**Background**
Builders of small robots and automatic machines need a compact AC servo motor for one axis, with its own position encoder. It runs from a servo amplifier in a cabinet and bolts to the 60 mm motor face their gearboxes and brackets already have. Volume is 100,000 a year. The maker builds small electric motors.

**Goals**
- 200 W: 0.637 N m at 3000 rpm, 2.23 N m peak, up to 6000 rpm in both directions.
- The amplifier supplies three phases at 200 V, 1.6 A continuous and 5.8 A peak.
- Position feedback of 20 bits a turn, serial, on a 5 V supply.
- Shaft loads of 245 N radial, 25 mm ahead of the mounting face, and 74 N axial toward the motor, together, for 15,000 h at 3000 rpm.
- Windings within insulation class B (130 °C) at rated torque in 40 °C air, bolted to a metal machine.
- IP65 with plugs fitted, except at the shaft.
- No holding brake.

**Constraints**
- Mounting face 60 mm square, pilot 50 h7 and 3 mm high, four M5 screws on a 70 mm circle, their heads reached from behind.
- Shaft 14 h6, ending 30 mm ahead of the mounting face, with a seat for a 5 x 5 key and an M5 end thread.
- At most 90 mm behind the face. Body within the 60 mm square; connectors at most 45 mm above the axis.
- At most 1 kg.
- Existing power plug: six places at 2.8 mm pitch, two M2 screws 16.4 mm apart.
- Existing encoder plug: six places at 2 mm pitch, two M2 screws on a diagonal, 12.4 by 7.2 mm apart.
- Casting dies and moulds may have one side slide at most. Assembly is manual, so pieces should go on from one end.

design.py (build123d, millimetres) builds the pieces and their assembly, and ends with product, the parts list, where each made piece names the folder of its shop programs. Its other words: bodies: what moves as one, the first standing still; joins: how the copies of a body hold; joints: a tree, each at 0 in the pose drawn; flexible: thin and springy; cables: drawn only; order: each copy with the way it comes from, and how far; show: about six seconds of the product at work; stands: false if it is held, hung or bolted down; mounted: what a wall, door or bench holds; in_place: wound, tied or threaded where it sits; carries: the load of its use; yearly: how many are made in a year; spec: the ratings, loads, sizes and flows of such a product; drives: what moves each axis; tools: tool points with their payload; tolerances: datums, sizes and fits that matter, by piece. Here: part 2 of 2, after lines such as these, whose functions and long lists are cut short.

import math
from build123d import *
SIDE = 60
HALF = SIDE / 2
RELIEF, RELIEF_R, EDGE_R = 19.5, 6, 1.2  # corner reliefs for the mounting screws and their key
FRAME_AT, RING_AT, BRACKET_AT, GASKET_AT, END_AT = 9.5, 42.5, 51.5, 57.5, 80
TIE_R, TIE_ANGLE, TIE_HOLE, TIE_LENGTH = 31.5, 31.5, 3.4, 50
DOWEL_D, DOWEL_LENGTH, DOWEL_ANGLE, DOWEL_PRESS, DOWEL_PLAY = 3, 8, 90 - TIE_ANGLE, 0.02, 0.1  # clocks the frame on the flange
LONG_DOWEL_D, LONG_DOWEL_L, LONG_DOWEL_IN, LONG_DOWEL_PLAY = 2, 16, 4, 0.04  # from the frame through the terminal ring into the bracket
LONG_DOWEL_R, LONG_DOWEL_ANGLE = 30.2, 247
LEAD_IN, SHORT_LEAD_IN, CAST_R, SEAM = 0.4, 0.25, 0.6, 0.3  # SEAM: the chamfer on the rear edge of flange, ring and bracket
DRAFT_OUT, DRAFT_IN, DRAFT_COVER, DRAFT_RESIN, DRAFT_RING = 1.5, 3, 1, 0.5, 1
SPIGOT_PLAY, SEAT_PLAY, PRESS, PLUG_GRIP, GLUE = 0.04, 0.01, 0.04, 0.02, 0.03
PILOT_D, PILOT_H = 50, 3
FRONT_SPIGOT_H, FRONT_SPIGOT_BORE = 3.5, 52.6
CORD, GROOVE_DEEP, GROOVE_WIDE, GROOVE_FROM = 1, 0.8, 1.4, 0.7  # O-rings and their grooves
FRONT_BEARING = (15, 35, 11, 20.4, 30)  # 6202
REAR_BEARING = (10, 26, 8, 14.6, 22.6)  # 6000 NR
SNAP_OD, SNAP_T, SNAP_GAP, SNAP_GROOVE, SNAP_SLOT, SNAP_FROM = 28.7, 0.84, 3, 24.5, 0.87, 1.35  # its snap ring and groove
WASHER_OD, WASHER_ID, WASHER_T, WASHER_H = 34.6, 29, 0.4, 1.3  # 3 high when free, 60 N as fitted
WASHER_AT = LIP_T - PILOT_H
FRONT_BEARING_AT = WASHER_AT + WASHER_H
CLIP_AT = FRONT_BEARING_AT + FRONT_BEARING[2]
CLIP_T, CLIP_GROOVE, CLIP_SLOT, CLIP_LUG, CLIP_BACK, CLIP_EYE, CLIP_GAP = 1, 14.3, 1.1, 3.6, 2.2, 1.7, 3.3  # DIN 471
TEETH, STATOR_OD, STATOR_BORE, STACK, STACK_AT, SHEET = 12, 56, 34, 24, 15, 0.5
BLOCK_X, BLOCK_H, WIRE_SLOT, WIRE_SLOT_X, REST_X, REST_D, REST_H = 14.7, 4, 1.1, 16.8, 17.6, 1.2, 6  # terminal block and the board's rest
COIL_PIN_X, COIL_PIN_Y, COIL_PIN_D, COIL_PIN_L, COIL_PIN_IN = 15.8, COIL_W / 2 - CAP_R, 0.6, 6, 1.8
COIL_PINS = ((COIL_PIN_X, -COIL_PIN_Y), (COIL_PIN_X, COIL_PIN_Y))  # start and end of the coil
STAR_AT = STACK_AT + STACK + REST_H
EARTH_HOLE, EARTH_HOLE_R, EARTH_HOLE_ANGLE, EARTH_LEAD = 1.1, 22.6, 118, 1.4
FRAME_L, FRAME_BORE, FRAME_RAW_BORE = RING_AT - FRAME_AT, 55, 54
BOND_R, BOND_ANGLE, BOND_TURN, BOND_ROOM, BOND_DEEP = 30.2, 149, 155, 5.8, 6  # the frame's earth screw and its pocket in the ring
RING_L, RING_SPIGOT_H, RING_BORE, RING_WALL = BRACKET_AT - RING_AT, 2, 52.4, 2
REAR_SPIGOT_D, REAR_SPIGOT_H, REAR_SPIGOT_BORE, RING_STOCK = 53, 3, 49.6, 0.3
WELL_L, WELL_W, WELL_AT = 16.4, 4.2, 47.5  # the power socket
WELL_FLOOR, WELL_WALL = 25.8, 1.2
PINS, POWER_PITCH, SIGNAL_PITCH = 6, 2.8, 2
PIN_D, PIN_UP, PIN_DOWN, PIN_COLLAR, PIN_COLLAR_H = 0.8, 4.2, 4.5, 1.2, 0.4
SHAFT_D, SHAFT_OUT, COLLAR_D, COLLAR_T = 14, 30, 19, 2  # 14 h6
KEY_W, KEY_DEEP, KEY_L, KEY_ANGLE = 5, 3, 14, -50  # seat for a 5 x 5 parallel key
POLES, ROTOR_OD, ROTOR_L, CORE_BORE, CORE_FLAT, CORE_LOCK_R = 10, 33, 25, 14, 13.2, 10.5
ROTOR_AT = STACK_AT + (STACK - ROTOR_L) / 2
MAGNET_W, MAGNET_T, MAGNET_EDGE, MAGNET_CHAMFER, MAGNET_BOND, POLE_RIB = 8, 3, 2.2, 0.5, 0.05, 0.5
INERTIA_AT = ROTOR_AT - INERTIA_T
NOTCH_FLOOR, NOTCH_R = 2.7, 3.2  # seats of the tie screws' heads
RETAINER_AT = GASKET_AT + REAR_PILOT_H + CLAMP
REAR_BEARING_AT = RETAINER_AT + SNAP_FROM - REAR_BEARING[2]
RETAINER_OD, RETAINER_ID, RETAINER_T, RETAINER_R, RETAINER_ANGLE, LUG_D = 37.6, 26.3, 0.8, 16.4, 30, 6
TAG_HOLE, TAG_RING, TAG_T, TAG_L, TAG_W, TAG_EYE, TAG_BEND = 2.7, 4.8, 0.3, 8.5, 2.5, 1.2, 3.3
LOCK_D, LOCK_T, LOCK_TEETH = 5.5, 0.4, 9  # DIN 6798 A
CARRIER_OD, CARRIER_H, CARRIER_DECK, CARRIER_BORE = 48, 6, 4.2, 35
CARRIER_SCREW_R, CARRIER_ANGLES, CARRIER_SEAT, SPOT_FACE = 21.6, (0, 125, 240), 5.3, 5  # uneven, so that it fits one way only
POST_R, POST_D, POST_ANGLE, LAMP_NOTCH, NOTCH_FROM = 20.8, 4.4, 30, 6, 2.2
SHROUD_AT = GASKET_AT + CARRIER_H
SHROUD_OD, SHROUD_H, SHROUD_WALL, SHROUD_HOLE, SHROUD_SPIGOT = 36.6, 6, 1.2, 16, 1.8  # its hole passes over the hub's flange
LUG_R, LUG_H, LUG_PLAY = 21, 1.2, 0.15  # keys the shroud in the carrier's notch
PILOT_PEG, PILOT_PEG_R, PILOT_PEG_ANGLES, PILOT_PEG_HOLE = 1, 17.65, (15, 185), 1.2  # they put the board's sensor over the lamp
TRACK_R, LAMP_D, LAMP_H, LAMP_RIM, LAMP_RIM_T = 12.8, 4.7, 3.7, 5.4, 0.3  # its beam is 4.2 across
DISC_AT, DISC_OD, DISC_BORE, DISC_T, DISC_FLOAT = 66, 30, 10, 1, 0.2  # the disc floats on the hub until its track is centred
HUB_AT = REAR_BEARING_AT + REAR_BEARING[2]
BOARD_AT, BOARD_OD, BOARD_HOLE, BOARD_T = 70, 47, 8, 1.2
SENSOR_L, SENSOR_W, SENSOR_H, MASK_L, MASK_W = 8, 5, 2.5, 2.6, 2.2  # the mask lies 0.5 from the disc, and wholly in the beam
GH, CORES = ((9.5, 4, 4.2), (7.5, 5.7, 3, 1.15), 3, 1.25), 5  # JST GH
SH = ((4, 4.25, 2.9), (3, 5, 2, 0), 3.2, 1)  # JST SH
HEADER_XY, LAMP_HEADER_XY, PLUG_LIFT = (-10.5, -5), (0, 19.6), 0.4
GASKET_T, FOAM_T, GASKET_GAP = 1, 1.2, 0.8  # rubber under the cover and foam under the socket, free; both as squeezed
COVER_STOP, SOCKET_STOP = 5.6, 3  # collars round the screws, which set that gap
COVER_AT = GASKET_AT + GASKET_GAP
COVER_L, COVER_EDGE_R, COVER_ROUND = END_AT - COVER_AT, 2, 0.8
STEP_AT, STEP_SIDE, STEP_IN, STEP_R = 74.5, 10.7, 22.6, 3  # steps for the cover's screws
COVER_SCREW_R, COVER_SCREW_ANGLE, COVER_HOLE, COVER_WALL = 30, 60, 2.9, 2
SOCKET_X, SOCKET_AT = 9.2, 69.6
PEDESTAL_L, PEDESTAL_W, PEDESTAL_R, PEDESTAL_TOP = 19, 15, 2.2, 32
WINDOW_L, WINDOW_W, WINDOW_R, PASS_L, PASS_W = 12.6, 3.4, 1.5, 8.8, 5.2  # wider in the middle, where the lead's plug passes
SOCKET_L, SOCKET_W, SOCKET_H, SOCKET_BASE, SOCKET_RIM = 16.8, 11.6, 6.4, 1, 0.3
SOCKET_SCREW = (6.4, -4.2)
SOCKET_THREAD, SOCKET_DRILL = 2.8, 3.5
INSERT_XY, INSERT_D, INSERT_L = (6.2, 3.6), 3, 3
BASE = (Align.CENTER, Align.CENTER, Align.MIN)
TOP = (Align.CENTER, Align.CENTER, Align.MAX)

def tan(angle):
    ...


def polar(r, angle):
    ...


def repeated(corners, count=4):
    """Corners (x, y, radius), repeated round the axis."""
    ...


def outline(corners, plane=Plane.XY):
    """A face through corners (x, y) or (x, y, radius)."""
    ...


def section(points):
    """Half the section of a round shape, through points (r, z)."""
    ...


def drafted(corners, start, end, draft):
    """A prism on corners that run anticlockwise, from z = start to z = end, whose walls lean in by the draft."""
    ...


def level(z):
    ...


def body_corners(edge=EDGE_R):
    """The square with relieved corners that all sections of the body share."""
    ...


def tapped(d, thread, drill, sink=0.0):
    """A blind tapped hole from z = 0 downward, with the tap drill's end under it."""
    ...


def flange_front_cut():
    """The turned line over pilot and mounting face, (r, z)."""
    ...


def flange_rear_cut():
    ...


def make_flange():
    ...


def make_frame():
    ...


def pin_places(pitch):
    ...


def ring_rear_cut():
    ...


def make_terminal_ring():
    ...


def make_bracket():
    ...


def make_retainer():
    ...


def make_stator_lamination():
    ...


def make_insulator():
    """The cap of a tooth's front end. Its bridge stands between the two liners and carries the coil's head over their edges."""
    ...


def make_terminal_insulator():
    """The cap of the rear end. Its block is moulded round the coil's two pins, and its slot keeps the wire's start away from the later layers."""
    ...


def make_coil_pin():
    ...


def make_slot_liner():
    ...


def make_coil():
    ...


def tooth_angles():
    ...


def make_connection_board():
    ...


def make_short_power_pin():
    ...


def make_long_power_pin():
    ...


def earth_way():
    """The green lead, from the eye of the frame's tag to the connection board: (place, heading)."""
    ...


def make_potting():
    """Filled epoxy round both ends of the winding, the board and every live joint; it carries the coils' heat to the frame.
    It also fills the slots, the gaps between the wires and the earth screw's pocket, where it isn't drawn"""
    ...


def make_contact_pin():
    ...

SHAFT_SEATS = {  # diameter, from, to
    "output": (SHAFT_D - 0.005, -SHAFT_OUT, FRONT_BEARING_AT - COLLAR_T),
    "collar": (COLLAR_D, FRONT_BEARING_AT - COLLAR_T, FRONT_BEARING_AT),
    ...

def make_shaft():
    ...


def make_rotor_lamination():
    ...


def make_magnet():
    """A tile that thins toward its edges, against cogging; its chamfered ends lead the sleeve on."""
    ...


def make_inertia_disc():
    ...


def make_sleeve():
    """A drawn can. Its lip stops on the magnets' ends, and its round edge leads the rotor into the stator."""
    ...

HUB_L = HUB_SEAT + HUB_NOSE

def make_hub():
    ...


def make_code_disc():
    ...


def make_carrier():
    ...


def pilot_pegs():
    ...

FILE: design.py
def make_shroud():
    """Keeps dust and stray light from the disc, and holds the lamp under its track."""
    out, spigot, lean = SHROUD_OD / 2, CARRIER_BORE / 2 - GLUE, SHROUD_H * tan(DRAFT_COVER)
    wall = [(SHROUD_HOLE / 2, 0), (spigot - SHROUD_WALL, 0, 0.4), (spigot - SHROUD_WALL, -SHROUD_SPIGOT), (spigot - 0.3, -SHROUD_SPIGOT), (spigot, 0.3 - SHROUD_SPIGOT),
            (spigot, 0), (out, 0), (out - lean, SHROUD_H), (out - SHROUD_WALL, SHROUD_H), (out - SHROUD_WALL - lean, SHROUD_WALL, 0.6), (SHROUD_HOLE / 2, SHROUD_WALL)]
    with BuildPart() as shroud:
        revolve(section(wall), Axis.Z)
        with Locations((0, TRACK_R)):
            Cylinder(LAMP_D / 2 + SHROUD_WALL + 0.2, SHROUD_SPIGOT, align=TOP)
            Hole(LAMP_D / 2 + GLUE)
        with Locations((0, spigot - SHROUD_WALL / 2)):
            Box(LAMP_NOTCH - LUG_PLAY, LUG_R - spigot + SHROUD_WALL / 2, LUG_H, align=(Align.CENTER, Align.MIN, Align.MAX))
        with Locations((0, 0, SHROUD_H)), Locations(*pilot_pegs()):
            Cylinder(PILOT_PEG / 2, BOARD_AT + BOARD_T - SHROUD_AT - SHROUD_H, align=BASE)
        chamfer(shroud.edges().group_by(Axis.Z)[-1], 0.2)
    return shroud.part


def make_lamp():
    with BuildPart() as lamp:
        Cylinder(LAMP_RIM / 2, LAMP_RIM_T, align=TOP)
        Cylinder(LAMP_D / 2, LAMP_H, align=BASE)
        fillet(lamp.faces().sort_by(Axis.Z)[-1].edges(), 1)
    return lamp.part


def make_encoder_board():
    with BuildPart() as board:
        with BuildSketch():
            Circle(BOARD_OD / 2)
            Circle(BOARD_HOLE / 2, mode=Mode.SUBTRACT)
            with PolarLocations(POST_R, 3, POST_ANGLE):
                Circle(2.2 / 2, mode=Mode.SUBTRACT)
            with Locations(*pilot_pegs()):
                Circle(PILOT_PEG_HOLE / 2, mode=Mode.SUBTRACT)
        extrude(amount=BOARD_T)
    return board.part


def make_sensor():
    with BuildPart() as sensor:
        Box(SENSOR_L, SENSOR_W, SENSOR_H / 2, align=TOP)
        Box(MASK_L, MASK_W, SENSOR_H, align=TOP)  # the fixed mask
    return sensor.part


def plug_place(kind):
    """Where a plug lies in its header, whose mouth looks along +Y."""
    (_, wide, _), (_, deep, _, _), inside, _ = kind
    return Pos(0, wide / 2 - inside + deep / 2, PLUG_LIFT)


def make_header(kind):
    with BuildPart() as header:
        Box(*kind[0], align=BASE)
        with Locations(plug_place(kind)):
            add(make_plug(kind, PLUG_GRIP), mode=Mode.SUBTRACT)
    return header.part


def make_plug(kind, less=0):
    length, deep, high, latch = kind[1]
    with BuildPart() as plug:
        Box(length - less, deep, high, align=BASE)
        with Locations((0, 0, high)):
            with GridLocations(length, 0, 2, 1):
                Box(length / 4, deep, 1.2, mode=Mode.SUBTRACT)  # keys it one way up
            if latch:
                Box(length / 2, deep, latch, align=BASE)
    return plug.part


# ---------------------------------------------------------------- cover and socket


def cover_room_corners():
    """The cover's inside at its mouth: round the carrier, out into each side, and clear of all eight screws."""
    side, notch = HALF - COVER_WALL - 0.2, polar(TIE_R, TIE_ANGLE)[1] - NOTCH_R - COVER_WALL
    column, flank = STEP_IN - COVER_WALL + 0.2, STEP_SIDE - COVER_WALL + 0.2
    return repeated([(side, -flank, 1.5), (side, notch, 1.5), (column + 1, notch, 3), (column - 3.5, column - 2, 4), (column - 5, column, 2), (flank, column, 5)])


def cover_room():
    with BuildPart() as room:
        add(drafted(cover_room_corners(), 0, COVER_L - COVER_WALL, DRAFT_COVER))
        fillet(room.faces().sort_by(Axis.Z)[-1].edges(), COVER_ROUND)
    return room.part


def pedestal_plane(height=PEDESTAL_TOP):
    return Plane((-SOCKET_X, height, SOCKET_AT - COVER_AT), x_dir=(-1, 0, 0), z_dir=(0, 1, 0))


def socket_screws():
    return [SOCKET_SCREW, (-SOCKET_SCREW[0], -SOCKET_SCREW[1])]


def window_outline():
    x, y, px, py = WINDOW_L / 2, WINDOW_W / 2, PASS_L / 2, PASS_W / 2
    half = [(x, -y, 1.2), (x, y, 1.2), (px + 0.4, y, 0.4), (px - 0.4, py, 0.8), (0.4 - px, py, 0.8), (-px - 0.4, y, 0.4)]
    return repeated(half, 2)


def cover_window():
    with BuildPart() as window:
        with BuildSketch(pedestal_plane()):
            add(outline(window_outline()))
        extrude(amount=STEP_SIDE + 5 - PEDESTAL_TOP, taper=DRAFT_COVER)
    return window.part


def cover_body():
    """The cover's outside, with its cored holes."""
    step = STEP_AT - COVER_AT
    foot = step - COVER_EDGE_R
    with BuildPart() as cover:
        add(drafted(body_corners(COVER_EDGE_R), 0, COVER_L, DRAFT_COVER))
        recess = [(STEP_SIDE, STEP_IN, STEP_R), (RELIEF + 4, STEP_IN), (RELIEF + 4, HALF + 1), (STEP_SIDE, HALF + 1)]
        with PolarLocations(0, 4):
            add(drafted(recess, foot, COVER_L + 1, -DRAFT_COVER), mode=Mode.SUBTRACT)
        rising = [e for e in cover.edges() if abs(e.bounding_box().min.Z - foot) < 0.01 and e.bounding_box().size.Z > 1]
        fillet([e for e in rising if math.hypot(e.center().X, e.center().Y) > STEP_IN + 6], COVER_EDGE_R - 0.5)
        fillet(cover.faces().sort_by(Axis.Z)[-1].edges(), COVER_ROUND)
        with BuildPart() as seats:
            add(drafted(body_corners(COVER_EDGE_R), 0, step, DRAFT_COVER))
            fillet(seats.faces().sort_by(Axis.Z)[-1].edges(), EDGE_R)
        with BuildSketch(pedestal_plane(HALF - 2.5)):
            RectangleRounded(PEDESTAL_L + 0.2, PEDESTAL_W + 0.2, PEDESTAL_R)
        extrude(amount=PEDESTAL_TOP - HALF + 2.5, taper=DRAFT_OUT)
        with Locations((0, 0, -GASKET_GAP)), PolarLocations(COVER_SCREW_R, 4, COVER_SCREW_ANGLE):
            Cone(COVER_STOP / 2 - 0.05, COVER_STOP / 2, GASKET_GAP, align=BASE)
            Cone(COVER_HOLE / 2 + 0.35, COVER_HOLE / 2, step + GASKET_GAP, align=BASE, mode=Mode.SUBTRACT)
    return cover.part


def cover_casting():
    with BuildPart() as casting:
        add(cover_body())
        add(cover_room(), mode=Mode.SUBTRACT)
        add(cover_window(), mode=Mode.SUBTRACT)
    return casting.part


def make_cover():
    with BuildPart() as cover:
        add(cover_casting())
        with Locations(pedestal_plane()), Locations(*socket_screws()):
            add(tapped(1.6, SOCKET_THREAD, SOCKET_DRILL), mode=Mode.SUBTRACT)
    return cover.part


def make_cover_gasket():
    with BuildPart() as gasket:
        with BuildSketch():
            add(outline(body_corners(COVER_EDGE_R)))
            add(outline(cover_room_corners()), mode=Mode.SUBTRACT)
            with PolarLocations(COVER_SCREW_R, 4, COVER_SCREW_ANGLE):
                Circle(COVER_STOP / 2 + 0.1, mode=Mode.SUBTRACT)
        extrude(amount=GASKET_T)
    return gasket.part


def make_socket_gasket():
    with BuildPart() as gasket:
        with BuildSketch():
            RectangleRounded(PEDESTAL_L, PEDESTAL_W, PEDESTAL_R)
            add(outline(window_outline()), mode=Mode.SUBTRACT)
            with Locations(*socket_screws()):
                Circle(SOCKET_STOP / 2 + 0.1, mode=Mode.SUBTRACT)
        extrude(amount=FOAM_T)
    return gasket.part


def socket_inserts():
    return [INSERT_XY, (-INSERT_XY[0], -INSERT_XY[1])]


def make_socket():
    x, y, block, neck, wall = SOCKET_L / 2, SOCKET_W / 2, 4, 2.3, 1  # the front wall stands back, to key the plug
    shroud = [(-x, -y, 0.8), (-block, -y, 0.3), (-block, -neck - wall, 0.3), (block + 0.6, -neck - wall, 0.4), (block + 0.6, -neck, 0.3), (x, -neck, 0.3),
              (x, y, 0.8), (-block, y, 0.5), (-block, neck, 1), (-x, neck, 0.5)]
    end, slot = x - 1.6, neck - wall
    well = [(-end, -slot), (wall - block, -slot), (wall - block, -neck), (block - 0.4, -neck), (block - 0.4, -slot), (end, -slot),
            (end, slot), (block - 0.4, slot), (block - 0.4, y - 1.3), (wall - block, y - 1.3), (wall - block, slot), (-end, slot)]
    with BuildPart() as socket:
        with BuildSketch():
            RectangleRounded(PEDESTAL_L - 2 * SOCKET_RIM, PEDESTAL_W - 2 * SOCKET_RIM, PEDESTAL_R - SOCKET_RIM)
        extrude(amount=SOCKET_BASE)
        fillet(socket.faces().sort_by(Axis.Z)[-1].edges(), 0.3)
        add(drafted(shroud, SOCKET_BASE, SOCKET_H, DRAFT_RESIN))
        add(drafted([(*c, 0.3) for c in well], SOCKET_H, SOCKET_BASE, DRAFT_RESIN), mode=Mode.SUBTRACT)
        with BuildSketch():
            RectangleRounded(WINDOW_L - 0.3, WINDOW_W - 0.3, WINDOW_R - 0.1)
        extrude(amount=-SOCKET_BASE - 0.5, taper=DRAFT_IN)  # centres it in the cover's window
        with Locations(*[(px, 0) for px in pin_places(SIGNAL_PITCH)]):
            Hole(PIN_D / 2 + GLUE)
        with Locations(*socket_screws()):
            Cylinder(SOCKET_STOP / 2, GASKET_GAP, align=TOP)
            Hole(1.8 / 2)
        with Locations((0, 0, SOCKET_H)), Locations(*socket_inserts()):
            Cylinder((INSERT_D - PRESS) / 2, INSERT_L + 1, align=TOP, mode=Mode.SUBTRACT)
    return socket.part


# ---------------------------------------------------------------- standard parts


def make_cap_screw(d, length):
    """ISO 4762."""
    head, key = {3: (5.5, 2.5)}[d]
    with BuildPart() as screw:
        revolve(section([(0, -length), (d / 2 - 0.35, -length), (d / 2, 0.35 - length), (d / 2, 0), (head / 2, 0), (head / 2, d - 0.3), (head / 2 - 0.3, d), (0, d)]), Axis.Z)
        with BuildSketch(level(d)):
            RegularPolygon(key / 2, 6, major_radius=False)
        extrude(amount=-0.55 * d, mode=Mode.SUBTRACT)
    return screw.part


def make_button_screw(d, length):
    """ISO 7380."""
    head, high, rim, key = {3: (5.7, 1.65, 0.25, 2)}[d]
    with BuildPart() as screw:
        revolve(section([(0, -length), (d / 2 - 0.35, -length), (d / 2, 0.35 - length), (d / 2, 0), (head / 2, 0), (head / 2, high, high - rim), (0, high)]), Axis.Z)
        with BuildSketch(level(high)):
            RegularPolygon(key / 2, 6, major_radius=False)
        extrude(amount=-0.65 * high, mode=Mode.SUBTRACT)
    return screw.part


def make_pan_screw(d, length):
    """ISO 7045."""
    head, high = 2 * d, {1.6: 1.3, 2: 1.6, 2.5: 2.1}[d]
    with BuildPart() as screw:
        revolve(section([(0, -length), (0.38 * d, -length), (d / 2, 0.12 * d - length), (d / 2, 0), (head / 2, 0), (head / 2, high, 0.6 * high), (0, high)]), Axis.Z)
        with BuildSketch(level(high)):
            Rectangle(d, d / 4)
            Rectangle(d / 4, d)
        extrude(amount=-0.6 * high, mode=Mode.SUBTRACT)
    return screw.part


def make_dowel(d, length):
    with BuildPart() as dowel:
        Cylinder(d / 2, length, align=BASE)
        chamfer(dowel.edges().filter_by(GeomType.CIRCLE), 0.3)
    return dowel.part


def make_insert():
    with BuildPart() as insert:
        Cylinder(INSERT_D / 2, INSERT_L, align=TOP)
        Hole(2 / 2)
    return insert.part


def make_inner_ring(bore, outside, width, shoulder, rim):
    with BuildPart() as ring:
        revolve(section([(bore / 2, 0, 0.3), (shoulder / 2, 0), (shoulder / 2, width), (bore / 2, width, 0.3)]), Axis.Z)
    return ring.part


def make_outer_ring(bore, outside, width, shoulder, rim):
    """With its shields; the balls between them are not drawn."""
    gap, race, sunk = shoulder / 2 + 0.3, shoulder / 2 + 0.02, 0.3
    face = [(race, 1.5), (gap, 1.5), (gap, sunk), (rim / 2, sunk), (rim / 2, 0), (outside / 2, 0, 0.4)]
    with BuildPart() as ring:
        revolve(section([*face, *[(r, width - z, *edge) for r, z, *edge in face[::-1]]]), Axis.Z)
    return ring.part


def make_grooved_ring():
    """The rear bearing's outer ring."""
    wall = REAR_BEARING[2] - SNAP_FROM
    with BuildPart() as ring:
        add(make_outer_ring(*REAR_BEARING))
        revolve(section([(SNAP_GROOVE / 2, wall - SNAP_SLOT), (HALF, wall - SNAP_SLOT), (HALF, wall), (SNAP_GROOVE / 2, wall)]), Axis.Z, mode=Mode.SUBTRACT)
    return ring.part


def make_snap_ring():
    with BuildPart() as ring:
        with BuildSketch():
            Circle(SNAP_OD / 2)
            Circle(SNAP_GROOVE / 2, mode=Mode.SUBTRACT)
            Rectangle(SNAP_GAP, SNAP_OD, align=(Align.CENTER, Align.MIN), mode=Mode.SUBTRACT)
        extrude(amount=SNAP_T)
    return ring.part


def make_wave_washer():
    wave = (WASHER_H - WASHER_T) / 2
    edges = [Edge.make_spline([(*polar(d / 2, a), wave + polar(wave, 3 * a)[0]) for a in range(0, 360, 10)], periodic=True) for d in (WASHER_ID, WASHER_OD)]
    with BuildPart() as washer:
        extrude(Face.make_surface_from_curves(*edges), amount=WASHER_T, dir=(0, 0, 1))
    return washer.part


def make_circlip():
    inner, across = CLIP_GROOVE / 2, CLIP_GAP / 2 + CLIP_EYE
    with BuildPart() as clip:
        with BuildSketch() as flat:
            with Locations((0, 0.2 * CLIP_BACK)):
                Circle(inner + 0.8 * CLIP_BACK)
            with Locations((-across, -0.6 * inner), (across, -0.6 * inner)):
                Rectangle(2 * CLIP_EYE, inner + CLIP_LUG, align=(Align.CENTER, Align.MAX))
            Circle(inner + CLIP_LUG, mode=Mode.INTERSECT)
            Circle(inner, mode=Mode.SUBTRACT)
            Rectangle(CLIP_GAP, inner + 2 * CLIP_LUG, align=(Align.CENTER, Align.MAX), mode=Mode.SUBTRACT)
            fillet(flat.vertices(), 0.15 * CLIP_BACK)
            down = math.sqrt((inner + CLIP_LUG - CLIP_EYE) ** 2 - across**2)
            with Locations((-across, -down), (across, -down)):
                Circle(CLIP_EYE / 2, mode=Mode.SUBTRACT)
        extrude(amount=CLIP_T)
    return clip.part


def make_o_ring():
    with BuildPart() as ring:
        Torus((STATOR_OD - CORD) / 2, CORD / 2)
    return ring.part


def make_frame_tag():
    """A solder tag with its tail bent up."""
    tail = TAG_L - TAG_BEND
    with BuildPart() as tag:
        with BuildSketch():
            Circle(TAG_RING / 2)
            Rectangle(TAG_BEND, TAG_W, align=(Align.MIN, Align.CENTER))
            Circle(TAG_HOLE / 2, mode=Mode.SUBTRACT)
        extrude(amount=TAG_T)
        with BuildSketch(Plane.YZ.offset(TAG_BEND)) as upright:
            Rectangle(TAG_W, tail, align=(Align.CENTER, Align.MIN))
            fillet(upright.vertices().group_by(Axis.Y)[-1], TAG_W / 2 - 0.05)
            with Locations((0, tail - TAG_W / 2)):
                Circle(TAG_EYE / 2, mode=Mode.SUBTRACT)
        extrude(amount=-TAG_T)
    return tag.part


def make_lock_washer():
    """As pressed flat."""
    with BuildPart() as washer:
        with BuildSketch():
            Circle(LOCK_D / 2)
            Circle(TAG_HOLE / 2, mode=Mode.SUBTRACT)
            with PolarLocations(LOCK_D / 2, LOCK_TEETH):
                Rectangle(1.2, 0.2, mode=Mode.SUBTRACT)
        extrude(amount=LOCK_T)
    return washer.part


# ---------------------------------------------------------------- assembly

MOTOR = Plane((0, 0, HALF), x_dir=(-1, 0, 0), z_dir=(0, 1, 0)).location
OVER = Rot(180, 0, 0)
STATOR_SHEETS, ROTOR_SHEETS = round(STACK / SHEET), round(ROTOR_L / SHEET)
SOCKET = Pos(SOCKET_X, SOCKET_AT, HALF + PEDESTAL_TOP + GASKET_GAP)
HEADER_AT = BOARD_AT + BOARD_T
LAMP_AT = SHROUD_AT - SHROUD_SPIGOT
HEADER, LAMP_HEADER = (MOTOR * Pos(*place, HEADER_AT) for place in (HEADER_XY, LAMP_HEADER_XY))


def at(depth, angle=0, r=0):
    """A place on the motor: depth behind the flange, angle round the axis and distance from it."""
    return MOTOR * Rot(0, 0, angle) * Pos(r, 0, depth)


EARTH_STUD = at(RING_AT, BOND_ANGLE, BOND_R) * Rot(0, 0, BOND_TURN)


if __name__ == "__main__":
    stator_lamination, insulator, liner, coil = make_stator_lamination(), make_insulator(), make_slot_liner(), make_coil()
    terminal_insulator, coil_pin, short_pin, long_pin = make_terminal_insulator(), make_coil_pin(), make_short_power_pin(), make_long_power_pin()
    rotor_lamination, magnet, pin, insert, o_ring = make_rotor_lamination(), make_magnet(), make_contact_pin(), make_insert(), make_o_ring()
    tie_screw, cover_screw, socket_screw = make_cap_screw(3, TIE_LENGTH), make_pan_screw(2.5, 22), make_pan_screw(1.6, 4)
    short_screw, carrier_screw = make_pan_screw(2, 6), make_pan_screw(2, 8)
    assembly = Compound(children=[
        at(0) * make_flange(),  # Flange-1
        at(FRAME_AT) * make_frame(),  # Stator frame-1
        at(RING_AT) * make_terminal_ring(),  # Terminal ring-1
        at(BRACKET_AT) * make_bracket(),  # Rear bracket-1
        *[at(BRACKET_AT + NOTCH_FLOOR, TIE_ANGLE + 90 * k, TIE_R) * tie_screw for k in range(4)],  # Tie screw
        at(FRAME_AT - DOWEL_LENGTH / 2, DOWEL_ANGLE, TIE_R) * make_dowel(DOWEL_D, DOWEL_LENGTH),  # Dowel-1
        at(RING_AT - LONG_DOWEL_IN, LONG_DOWEL_ANGLE, LONG_DOWEL_R) * make_dowel(LONG_DOWEL_D, LONG_DOWEL_L),  # Long dowel-1
        at(FRAME_AT + GROOVE_FROM + GROOVE_WIDE / 2) * o_ring,  # Front O-ring-1
        at(BRACKET_AT - GROOVE_DEEP / 2) * o_ring,  # Rear O-ring-1
        *[at(STACK_AT + SHEET * i, a) * stator_lamination for a in tooth_angles() for i in range(STATOR_SHEETS)],  # Stator lamination
        *[at(STACK_AT, a) * OVER * insulator for a in tooth_angles()],  # Insulator
        *[at(STACK_AT + STACK, a) * terminal_insulator for a in tooth_angles()],  # Terminal insulator
        *[at(STACK_AT + STACK + BLOCK_H - COIL_PIN_IN, a) * Pos(*place) * coil_pin for a in tooth_angles() for place in COIL_PINS],  # Coil pin
        *[place * liner for a in tooth_angles() for place in (at(STACK_AT, a), at(STACK_AT + STACK, a) * OVER)],  # Slot liner
        *[at(STACK_AT, a) * coil for a in tooth_angles()],  # Coil
        at(STAR_AT) * make_connection_board(),  # Connection board-1
        *[MOTOR * Pos(x, WELL_FLOOR, WELL_AT) * short_pin for x in pin_places(POWER_PITCH)[::2]],  # Power pin
        *[MOTOR * Pos(x, WELL_FLOOR, WELL_AT) * long_pin for x in pin_places(POWER_PITCH)[1::2]],  # Long power pin
        EARTH_STUD * make_frame_tag(),  # Frame tag-1
        EARTH_STUD * Pos(0, 0, TAG_T) * make_lock_washer(),  # Lock washer-1
        EARTH_STUD * Pos(0, 0, TAG_T + LOCK_T) * make_pan_screw(2.5, 5),  # Earth screw-1
        at(0) * make_potting(),  # Potting-1
        at(0, KEY_ANGLE) * make_shaft(),  # Shaft-1
        *[at(ROTOR_AT + SHEET * i, KEY_ANGLE) * rotor_lamination for i in range(ROTOR_SHEETS)],  # Rotor lamination
        *[at(ROTOR_AT, KEY_ANGLE + 360 / POLES * k, CORE_FLAT + MAGNET_BOND) * magnet for k in range(POLES)],  # Magnet
        at(INERTIA_AT) * make_inertia_disc(),  # Inertia disc-1
        at(ROTOR_AT) * make_sleeve(),  # Magnet sleeve-1
        at(WASHER_AT) * make_wave_washer(),  # Wave washer-1
        at(FRONT_BEARING_AT) * make_inner_ring(*FRONT_BEARING),  # Front inner ring-1
        at(FRONT_BEARING_AT) * make_outer_ring(*FRONT_BEARING),  # Front outer ring-1
        at(CLIP_AT) * make_circlip(),  # Circlip-1
        at(REAR_BEARING_AT) * make_inner_ring(*REAR_BEARING),  # Rear inner ring-1
        at(REAR_BEARING_AT) * make_grooved_ring(),  # Rear outer ring-1
        at(RETAINER_AT - SNAP_T) * make_snap_ring(),  # Snap ring-1
        at(RETAINER_AT) * make_retainer(),  # Bearing retainer-1
        *[at(RETAINER_AT + RETAINER_T, RETAINER_ANGLE + 120 * k, RETAINER_R) * short_screw for k in range(3)],  # Retainer screw
        at(GASKET_AT) * make_carrier(),  # Encoder carrier-1
        *[at(GASKET_AT + CARRIER_SEAT, a, CARRIER_SCREW_R) * carrier_screw for a in CARRIER_ANGLES],  # Carrier screw
        at(SHROUD_AT) * make_shroud(),  # Disc shroud-1
        at(LAMP_AT, 90, TRACK_R) * make_lamp(),  # Encoder lamp-1
        at(HUB_AT) * make_hub(),  # Encoder hub-1
        at(DISC_AT) * make_code_disc(),  # Code disc-1
        at(HUB_AT + HUB_L) * make_button_screw(3, 10),  # Hub screw-1
        at(BOARD_AT) * make_encoder_board(),  # Encoder board-1
        MOTOR * Pos(0, TRACK_R, BOARD_AT) * make_sensor(),  # Photodiode array-1

        HEADER * make_header(GH),  # Board header-1
        HEADER * plug_place(GH) * make_plug(GH),  # Lead plug-1
        LAMP_HEADER * make_header(SH),  # Lamp header-1
        LAMP_HEADER * plug_place(SH) * make_plug(SH),  # Lamp plug-1
        *[at(HEADER_AT, POST_ANGLE + 120 * k, POST_R) * short_screw for k in range(3)],  # Board screw
        at(GASKET_AT - (GASKET_T - GASKET_GAP) / 2) * make_cover_gasket(),  # Cover gasket-1
        at(COVER_AT) * make_cover(),  # Encoder cover-1
        *[at(STEP_AT, COVER_SCREW_ANGLE + 90 * k, COVER_SCREW_R) * cover_screw for k in range(4)],  # Cover screw
        SOCKET * Pos(0, 0, -(FOAM_T + GASKET_GAP) / 2) * make_socket_gasket(),  # Socket gasket-1
        SOCKET * make_socket(),  # Encoder socket-1
        *[SOCKET * Pos(x, 0, SOCKET_BASE) * pin for x in pin_places(SIGNAL_PITCH)],  # Signal pin
        *[SOCKET * Pos(x, y, SOCKET_H) * insert for x, y in socket_inserts()],  # Socket insert
        *[SOCKET * Pos(x, y, SOCKET_BASE) * socket_screw for x, y in socket_screws()],  # Socket screw
    ])


def world(x, y, depth):
    return [-x, depth, HALF + y]


def copies(name, count):
    return [f"{name}-{k + 1}" for k in range(count)]


def stack(k):
    return copies("Stator lamination", TEETH * STATOR_SHEETS)[k * STATOR_SHEETS:(k + 1) * STATOR_SHEETS]


def coil_pins(k):
    return [f"Coil pin-{2 * k + i}" for i in (1, 2)]


def way(angle):
    """Outward along a radius."""
    x, y = polar(1, angle)
    return [-x, 0, y]


REAR, FRONT, UP, DOWN = [0, 1, 0], [0, -1, 0], [0, 0, 1], [0, 0, -1]


def put(names, come=REAR, travel=30):
    return {"put": [names] if isinstance(names, str) else names, "from": come, "travel": travel}


def cap_with_pins(k):
    """They leave the mould as one."""
    return {"group": f"cap with pins {k + 1}", "steps": [{"put": [f"Terminal insulator-{k + 1}"]}, put(coil_pins(k), REAR, 10)]}


def segment(k):
    """One tooth: stacked in the die, lined, capped, and wound from pin to pin; then the liners' flaps are folded over the coil."""
    sheets, a = stack(k), tooth_angles()[k]
    return {"group": f"segment {k + 1}", "steps": [
        {"put": sheets[:1]}, *[put(sheet, travel=5) for sheet in sheets[1:]],
        put(f"Slot liner-{2 * k + 1}", way(a + 90), 10), put(f"Slot liner-{2 * k + 2}", way(a - 90), 10),
        put(f"Insulator-{k + 1}", FRONT, 10), put(f"@cap with pins {k + 1}", REAR, 10),
        {"put": [f"Coil-{k + 1}"], "in_place": "wound"}]}


def lead(d, finish, *points):
    return {"d": d, "finish": finish, "through": [["stator", world(*place), [-u, w, v]] for place, (u, v, w) in points]}


def plug_end(place, kind):
    """The middle of the face where a plug's wires leave."""
    _, deep, high, _ = kind[1]
    return Vector(*place, HEADER_AT) + plug_place(kind).position + Vector(0, deep / 2, high / 2)


def encoder_leads():
    """The shield, the data pair, 0 V and 5 V are soldered to the socket's pins before it goes on the cover. They lie in a loop 100 long
    behind the board, so that they are plugged in with the cover held aside."""
    tail, end, over = PEDESTAL_TOP + GASKET_GAP + SOCKET_BASE - PIN_DOWN, plug_end(HEADER_XY, GH), HEADER_AT + GH[0][2]
    loop = [(-1, 16.5, -15), (13, 4, -90), (13, -8, -90), (7, -14, 180), (1, -8, 90), (1, 5, 90), (-4.8, 10.8, 180)]  # x, y, heading
    cores = []
    for k, colour in enumerate(("green", "white", "light blue", "black", "red")):
        side, x = k - (CORES - 1) / 2, pin_places(SIGNAL_PITCH)[k + 1] - SOCKET_X
        run = [((u + polar(0.9 * side, a + 90)[0], v + polar(0.9 * side, a + 90)[1], over), (*polar(1, a), 0)) for u, v, a in loop]
        cores.append(lead(0.8, f"{colour} plastic", ((x, tail, SOCKET_AT), (0, -1, 0)), ((x, 24.5, SOCKET_AT + 2), (0, -1, 0.8)), *run,
                          ((end.X + side * GH[3], end.Y, end.Z), (0, -1, 0))))
    return cores


def lamp_leads():
    """Out through the carrier's notch, past the board's rim and into their plug: the cathode's, black, on pin 1, and the anode's, red, on pin 2."""
    end, under, climb = plug_end(LAMP_HEADER_XY, SH), LAMP_AT - 1.1, BOARD_OD / 2 + 2.5
    return [lead(0.6, f"{colour} plastic", ((x, TRACK_R, LAMP_AT - LAMP_RIM_T), (0, 1, -1)), ((x, CARRIER_BORE / 2, under), (0, 1, 0)),
                 ((x, BOARD_OD / 2, under), (0, 1, 0)), ((x, climb, SHROUD_AT), (0, 0, 1)), ((x, climb, BOARD_AT), (0, 0, 1)), ((x, end.Y, end.Z), (0, -1, 0)))
            for x, colour in ((SH[3] / 2, "black"), (-SH[3] / 2, "red"))]


def made(folder, material, finish, **more):
    return {"folder": folder, "material": material, "finish": finish, **more}


CORE, MAGNETS = copies("Rotor lamination", ROTOR_SHEETS), copies("Magnet", POLES)
SHORT_PINS, LONG_PINS = copies("Power pin", PINS // 2), copies("Long power pin", PINS // 2)
CAST, RESIN, SHEET_STEEL = "aluminium A380", "PBT-GF30 V0", "electrical steel M400-50A"
THERMOSET = "bakelite"
FRONT_UNIT, REAR_UNIT = "ball bearing 6202 ZZ C3, 15 x 35 x 11", "ball bearing 6000 ZZ NR C3, 10 x 26 x 8, with snap ring groove"

product = {
    "name": "AC servo motor, 200 W, 60 mm flange",
    "yearly": 100000,
    "pieces": {
        "Flange": made("flange", CAST, "aluminium", inside="black paint"),
        "Stator frame": made("stator_frame", "aluminium 6063-T6", "black paint"),  # the rating is laser-marked in the paint of one side, 31 x 23
        "Terminal ring": made("terminal_ring", THERMOSET, "black plastic"),
        "Rear bracket": made("rear_bracket", CAST, "black paint"),
        "Stator lamination": made("stator_lamination", SHEET_STEEL, "grey steel"),
        "Insulator": made("insulator", RESIN, "#e8e2cf plastic"),
        "Terminal insulator": made("terminal_insulator", RESIN, "#e8e2cf plastic"),
        "Slot liner": made("slot_liner", "PET", "white plastic"),
        "Coil": made("coil", "copper", "copper", flexible=True),  # enamelled wire: it bends while it is wound, and is stiff once potted
        "Connection board": made("connection_board", "FR4", "green plastic"),
        "Power pin": made("power_pin", "brass C260", "gold"),
        "Long power pin": made("long_power_pin", "brass C260", "gold"),
        "Signal pin": made("contact_pin", "brass C260", "gold"),
        "Shaft": made("shaft", "steel C45", "bright steel"),
        "Rotor lamination": made("rotor_lamination", SHEET_STEEL, "grey steel"),
        "Inertia disc": made("inertia_disc", "stainless steel 304", "stainless steel"),
        "Magnet sleeve": made("magnet_sleeve", "stainless steel 304", "stainless steel"),
        "Bearing retainer": made("bearing_retainer", "stainless spring steel 301", "stainless steel"),
        "Encoder carrier": made("encoder_carrier", CAST, "aluminium"),
        "Disc shroud": made("disc_shroud", RESIN, "black plastic"),
        "Encoder hub": made("encoder_hub", "aluminium 6061-T6", "aluminium"),
        "Encoder board": made("encoder_board", "FR4", "green plastic"),
        "Encoder cover": made("encoder_cover", CAST, "black paint"),
        "Cover gasket": made("cover_gasket", "rubber NBR", "black rubber"),
        "Socket gasket": made("socket_gasket", "foam", "black rubber"),  # closed-cell nitrile
        "Encoder socket": made("encoder_socket", RESIN, "black plastic"),
        "Potting": {"bought": "filled epoxy potting resin, class F, UL 94 V-0, 1 W/mK", "material": "epoxy resin", "finish": "black plastic", "grams": 26},
        "Coil pin": {"bought": "coil former pin 0.6 x 6, tinned", "material": "brass, tinned", "finish": "tinned", "grams": 0.014},
        "Magnet": {"bought": "neodymium rotor magnet tile N48SH 25 x 8 x 3", "material": "sintered neodymium", "finish": "nickel", "grams": 4.1},
        "Code disc": {"bought": "glass code disc 30 x 10 x 1, 512 lines with index and pole tracks", "material": "glass", "finish": "chrome", "grams": 1.6},
        "Encoder lamp": {"bought": "infrared LED 850 nm 20 mA with collimating lens, 4.7 can, 4.2 beam, on two leads 30 long", "finish": "gold", "grams": 0.3},
        "Photodiode array": {"bought": "photodiode array with fixed mask, 8 channels", "finish": "black plastic", "grams": 0.3},
        "Board header": {"bought": "JST GH header SM05B-GHS-TB, 5 poles", "finish": "#e8e2cf plastic", "grams": 0.2},
        "Lead plug": {"bought": "JST GH plug GHR-05V-S, 5 poles", "finish": "orange plastic", "grams": 0.1},
        "Lamp header": {"bought": "JST SH header SM02B-SRSS-TB, 2 poles", "finish": "#e8e2cf plastic", "grams": 0.06},
        "Lamp plug": {"bought": "JST SH plug SHR-02V-S, 2 poles", "finish": "white plastic", "grams": 0.03},
        "Front inner ring": {"bought": FRONT_UNIT, "material": "bearing steel 100Cr6", "finish": "bright steel", "grams": 12},
        "Front outer ring": {"bought": FRONT_UNIT, "material": "bearing steel 100Cr6", "finish": "bright steel", "grams": 33},
        "Rear inner ring": {"bought": REAR_UNIT, "material": "bearing steel 100Cr6", "finish": "bright steel", "grams": 5},
        "Rear outer ring": {"bought": REAR_UNIT, "material": "bearing steel 100Cr6", "finish": "bright steel", "grams": 14},
        "Snap ring": {"bought": "locating snap ring (circlip) ISO 464 for 6000 NR, 28.7 x 0.84", "material": "spring steel", "finish": "blackened spring steel", "grams": 1.1, "flexible": True},
        "Wave washer": {"bought": "wave spring washer for bearing 6202, 34.6 x 29 x 0.4, 3 high free, 60 N", "material": "spring steel", "finish": "bright steel", "grams": 0.9, "flexible": True},
        "Circlip": {"bought": "shaft circlip DIN 471 15 x 1, groove 14.3 x 1.1", "material": "spring steel", "finish": "blackened spring steel", "grams": 0.7, "flexible": True},
        "Front O-ring": {"bought": "ORING 54x1", "material": "rubber NBR"},
        "Rear O-ring": {"bought": "ORING 54x1", "material": "rubber NBR"},
        "Dowel": {"bought": "ISO2338 3x8"},
        "Long dowel": {"bought": "ISO2338 2x16"},
        "Tie screw": {"bought": "ISO4762 M3x50", "finish": "blackened steel"},
        "Hub screw": {"bought": "ISO7380 M3x10"},  # its head turns inside the board's hole, out of the leads' reach
        "Cover screw": {"bought": "ISO7045 M2.5x22", "finish": "blackened steel"},
        "Earth screw": {"bought": "ISO7045 M2.5x5"},
        "Retainer screw": {"bought": "ISO7045 M2x6"},
        "Board screw": {"bought": "ISO7045 M2x6"},
        "Carrier screw": {"bought": "ISO7045 M2x8"},
        "Socket screw": {"bought": "ISO7045 M1.6x4", "finish": "blackened steel"},
        "Socket insert": {"bought": "INSERT M2x3", "finish": "nickel"},
        "Frame tag": {"bought": "solder tag M2.5, tail bent up 90 deg", "material": "brass, tinned", "finish": "tinned", "grams": 0.08},
        "Lock washer": {"bought": "serrated lock washer DIN 6798 A 2.7 x 5.5 x 0.4", "material": "spring steel", "finish": "zinc steel", "grams": 0.05},
    },
    "bodies": {
        "stator": ["Flange-1"],
        "rotor": ["Shaft-1", *CORE, *MAGNETS, "Inertia disc-1", "Magnet sleeve-1", "Front inner ring-1", "Rear inner ring-1", "Circlip-1", "Encoder hub-1", "Code disc-1", "Hub screw-1"],
    },
    # Every screw but the earth screw, which has a captive lock washer, comes coated with thread locker. The tie screws take 0.6 N m.
    "joins": [
        # the die presses each sheet's pegs into the sheet before it
        *[[a, b, "press"] for sheets in (*map(stack, range(TEETH)), CORE) for a, b in zip(sheets, sheets[1:])],
        *[[stack(k)[i], "Stator frame-1", "glue"] for k in range(TEETH) for i in (0, -1)],  # shrunk on over a film of retaining adhesive
        # the potting resin sets coils, liners and insulators on their teeth, and bonds board, ring and frame into one body
        *[[f"{name}-{k + 1}", stack(k)[i], "glue"] for k in range(TEETH) for name, i in (("Insulator", 0), ("Terminal insulator", -1))],
        *[[f"Slot liner-{2 * k + i}", stack(k)[STATOR_SHEETS // 2], "glue"] for k in range(TEETH) for i in (1, 2)],
        *[[f"Coil-{k + 1}", f"{name}-{k + 1}", "glue"] for k in range(TEETH) for name in ("Insulator", "Terminal insulator")],
        *[["Potting-1", name, "glue"] for name in ("Stator frame-1", "Terminal ring-1", "Connection board-1")],
        *[[f"Terminal insulator-{k + 1}", name, "overmould"] for k in range(TEETH) for name in coil_pins(k)],
        *[[name, other, "solder"] for k in range(TEETH) for name in coil_pins(k) for other in (f"Coil-{k + 1}", "Connection board-1")],
        *[[name, "Connection board-1", "solder"] for name in SHORT_PINS + LONG_PINS],
        # epoxy seals the ring to the frame, and the pins in their sockets
        ["Terminal ring-1", "Stator frame-1", "glue"],
        *[[name, "Terminal ring-1", "glue"] for name in SHORT_PINS + LONG_PINS],
        *[[name, "Encoder socket-1", "glue"] for name in copies("Signal pin", PINS)],
        ["Dowel-1", "Flange-1", "press"], ["Long dowel-1", "Stator frame-1", "press"],
        *[[name, "Shaft-1", "press"] for name in (*CORE, "Inertia disc-1", "Front inner ring-1", "Rear inner ring-1", "Encoder hub-1")],
        *[[name, other, "glue"] for name in MAGNETS for other in ("Inertia disc-1", "Magnet sleeve-1")],
        ["Inertia disc-1", CORE[0], "glue"],
        ["Snap ring-1", "Rear outer ring-1", "snap"],  # it is spread over the ring's end, and springs into its groove
        ["Hub screw-1", "Shaft-1", "glue"],  # its thread locker
        ["Code disc-1", "Encoder hub-1", "glue"], ["Disc shroud-1", "Encoder carrier-1", "glue"], ["Encoder lamp-1", "Disc shroud-1", "glue"],
        *[[name, "Encoder board-1", "solder"] for name in ("Photodiode array-1", "Board header-1", "Lamp header-1")],
        ["Lead plug-1", "Board header-1", "press"], ["Lamp plug-1", "Lamp header-1", "press"],  # their contacts grip; the latch's barb isn't drawn
        *[[name, "Encoder socket-1", "press"] for name in copies("Socket insert", 2)],  # knurled, and melted in hot
    ],
    "joints": [{"name": "shaft", "type": "hinge", "on": "stator", "moves": "rotor", "at": world(0, 0, 0), "axis": FRONT}],
    # 264 turns a phase in star under ten poles give 0.44 N m/A cold; with the magnets at 80 C, 0.67 N m at 1.6 A and 2.27 N m at 5.8 A.
    "drives": [{"joint": "shaft", "by": ["Coil-1", "Magnet-1"], "rated": 0.637, "peak": 2.23, "speed": 36000, "brake": False}],
    "tools": [{"on": "Shaft-1", "at": world(0, 0, 5 - SHAFT_OUT), "payload_kg": 25}],
    # Motor rail: three phases, 200 V, 1.6 A (5.8 A peak), from the servo amplifier in its cabinet, which also holds the fuses, the overload
    #   trip, the stop circuit and the dynamic brake. Places 4, 3 and 2 of the power socket are U, V and W; their pins stand in the
    #   connection board, which joins four coils a phase and closes the star. Places 5 and 6 are for the brake of other versions.
    #   The sequence U, V, W turns the shaft forward: anticlockwise, seen from the load.
    # Earth: place 1, its land on the board, green lead, the frame's own screw. The flange lies on the frame, bare metal on bare metal;
    #   the four tie screws, on bare seats, bond the bracket to it, and the cover's stops stand on the bracket.
    # Encoder rail: 5 V, 0.15 A at most, from the same amplifier: encoder socket, five leads, plug, encoder board; the board makes 3.3 V,
    #   regulates the lamp over two leads and their plug, and sends the angle back on the data pair, which a TVS array clamps at the plug.
    #   There is no brake and no fan.
    "cables": [lead(EARTH_LEAD, "green plastic", *earth_way()), *encoder_leads(), *lamp_leads()],
    "order": [
        *map(cap_with_pins, range(TEETH)), *map(segment, range(TEETH)),
        # The segments close round a mandrel of 34, whose blade enters one slot's opening; its base clocks the hot frame by the dowel hole.
        {"group": "stator ring", "steps": [{"put": ["@segment 1"]}, *[put(f"@segment {k + 1}", travel=40) for k in range(1, TEETH)]]},
        {"group": "terminals", "steps": [{"put": ["Terminal ring-1"]}, put(SHORT_PINS + LONG_PINS, DOWN, 8)]},
        {"group": "earth screw with washer", "steps": [{"put": ["Earth screw-1"]}, put("Lock washer-1", FRONT, 10)]},  # bought as one, the washer captive
        # The board drops on its pins and is soldered with the earth lead; the power pins follow through the open ring. After the surge test the
        # stator is potted under vacuum round a stepped mandrel, with pins in the holes for the plug screws and the long dowel, and flash-tested
        # at 1500 V. Then the ring's rear spigot and face are turned true to the stator's bore, and the long dowel is pressed in.
        {"group": "wound stator", "steps": [
            {"put": ["@stator ring"]}, put("Stator frame-1", travel=45), put("Connection board-1"),
            put("Frame tag-1", travel=10), put("@earth screw with washer", travel=15), put("@terminals"), {"put": ["Potting-1"], "in_place": "poured"},
            put("Long dowel-1", travel=20)]},
        {"group": "core", "steps": [{"put": CORE[:1]}, *[put(sheet, travel=5) for sheet in CORE[1:]]]},
        # Both bearings are pressed on by their inner rings, and the bare hub after them, with the shaft's tip on an anvil: no force crosses the balls.
        {"group": "magnet rotor", "steps": [
            {"put": ["Shaft-1"]}, put(["Front inner ring-1", "Front outer ring-1"], travel=70), put("Circlip-1", travel=60), put("Inertia disc-1", travel=55),
            put("@core", travel=55), *[put(name, way(KEY_ANGLE + 360 / POLES * k), 10) for k, name in enumerate(MAGNETS)], put("Magnet sleeve-1", travel=55),
            put(["Rear inner ring-1", "Rear outer ring-1"]), put("Encoder hub-1")]},
        {"group": "lamp holder", "steps": [{"put": ["Disc shroud-1"]}, put("Encoder lamp-1", FRONT, 10)]},
        {"group": "fitted board", "steps": [{"put": ["Encoder board-1"]}, put("Photodiode array-1", FRONT, 10), put(["Board header-1", "Lamp header-1"], travel=10)]},
        {"group": "socket", "steps": [{"put": ["Encoder socket-1"]}, put(copies("Signal pin", PINS), UP, 15), put(copies("Socket insert", 2), UP, 10)]},
        # The socket comes with its five leads, whose plug drops through the windows of gasket and cover.
        {"group": "cover", "steps": [{"put": ["Encoder cover-1"]}, put("Socket gasket-1", UP, 10), put("@socket", UP, 15), put(copies("Socket screw", 2), UP, 15)]},
        # The shaft stands between the centres of a fixture while the stator slides down over it. The bracket slips over the rear bearing;
        # the wave washer lifts the bearing's groove out for the snap ring, and the retainer draws it home.
        {"put": ["Flange-1"]}, put("Dowel-1", travel=10), put("Front O-ring-1", travel=10), put("Wave washer-1", travel=20),
        put("@magnet rotor", travel=50), put("@wound stator", travel=60), put("Rear O-ring-1"), put("Rear bracket-1"), put(copies("Tie screw", 4), travel=60),
        put("Snap ring-1"), put("Bearing retainer-1"), put(copies("Retainer screw", 3)),
        # The shroud drops over the hub, and the key seat holds the shaft while the hub's screw is tightened. Then the shaft turns in its own bearings
        # under a microscope; the disc is nudged until its track runs true within 0.002, and its adhesive is cured by light.
        put("Encoder carrier-1"), put(copies("Carrier screw", 3)), put("@lamp holder"), put("Hub screw-1"), put("Code disc-1"),
        # With the shaft turning, the board is nudged on its pegs until sine and cosine trace a circle; only then are its screws tightened.
        put("@fitted board"), put("Lamp plug-1", UP, 8), put(copies("Board screw", 3)),
        # Phasing: direct current from U to V and W locks the rotor at its electrical zero, and the angle read there is written to the encoder's
        # memory. The encoder adds it to count and pole tracks, so the disc may sit at any angle to the magnets. One turn against a reference
        # encoder then gives the table that takes out the rest of the eccentricity; the back-EMF proves the zero within 2 electrical degrees.
        put("Cover gasket-1"), put("Lead plug-1", UP, 8), put("@cover"), put(copies("Cover screw", 4)),
    ],
    "show": [{"move": {"shaft": 90}, "seconds": 0.7}, {"move": {"shaft": 180}, "seconds": 0.7}, {"move": {"shaft": -90}, "seconds": 1.2},
             {"move": {"shaft": 1080}, "seconds": 2.4, "steady": True}, {"move": {"shaft": 720}, "seconds": 1}],
    # The registers keep pilot and face true to the shaft; the frame's bore also sets the shrink fit. The journals are k5.
    # The bands of the pilot and of the output end are those of 50 h7 and 14 h6, counted from the sizes as drawn.
    "tolerances": {
        "Flange": {"features": [{"at": [flange_rear_cut()[1][0], 0, FRAME_AT + FRONT_SPIGOT_H - 2 * LEAD_IN], "size": "js6"},
                                {"at": [flange_front_cut()[1][0], 0, -PILOT_H / 2], "size": [-0.015, 0.01]}]},
        "Stator frame": {"features": [{"at": [STATOR_OD / 2, 0, FRAME_L / 2], "size": "JS6"}]},
        "Terminal ring": {"features": [{"at": [ring_rear_cut()[1][0], 0, RING_L + REAR_SPIGOT_H / 2], "size": "js6"}]},
        "Rear bracket": {"features": [{"at": [REAR_SPIGOT_D / 2, 0, REAR_SPIGOT_H / 2], "size": "H6"}]},
        "Shaft": {"features": [*[{"at": [d / 2, 0, (a + b) / 2], "size": "js5"} for d, a, b in (SHAFT_SEATS["front bearing"], SHAFT_SEATS["rear bearing"])],
                               {"at": [-SHAFT_SEATS["output"][0] / 2, 0, -SHAFT_OUT / 2], "size": [-0.006, 0.005]}]},
    },
    "stands": False,
    "mounted": ["Flange-1"],
    "carries": [{"on": ["Shaft-1"], "newtons": 245}],
    "spec": {
        "size": [SIDE, END_AT + SHAFT_OUT, None], "grams": 900, "volts": 200, "watts": 200, "ip": 65,  # with both plugs on, and except at the shaft
        "mates": [["Flange-1", "PCD 70"], ["Shaft-1", "M5"]],
        "loads": [{"on": "Shaft-1", "newtons": 74, "way": REAR}, {"joint": "shaft", "newton_metres": 2.23}],
    },
}
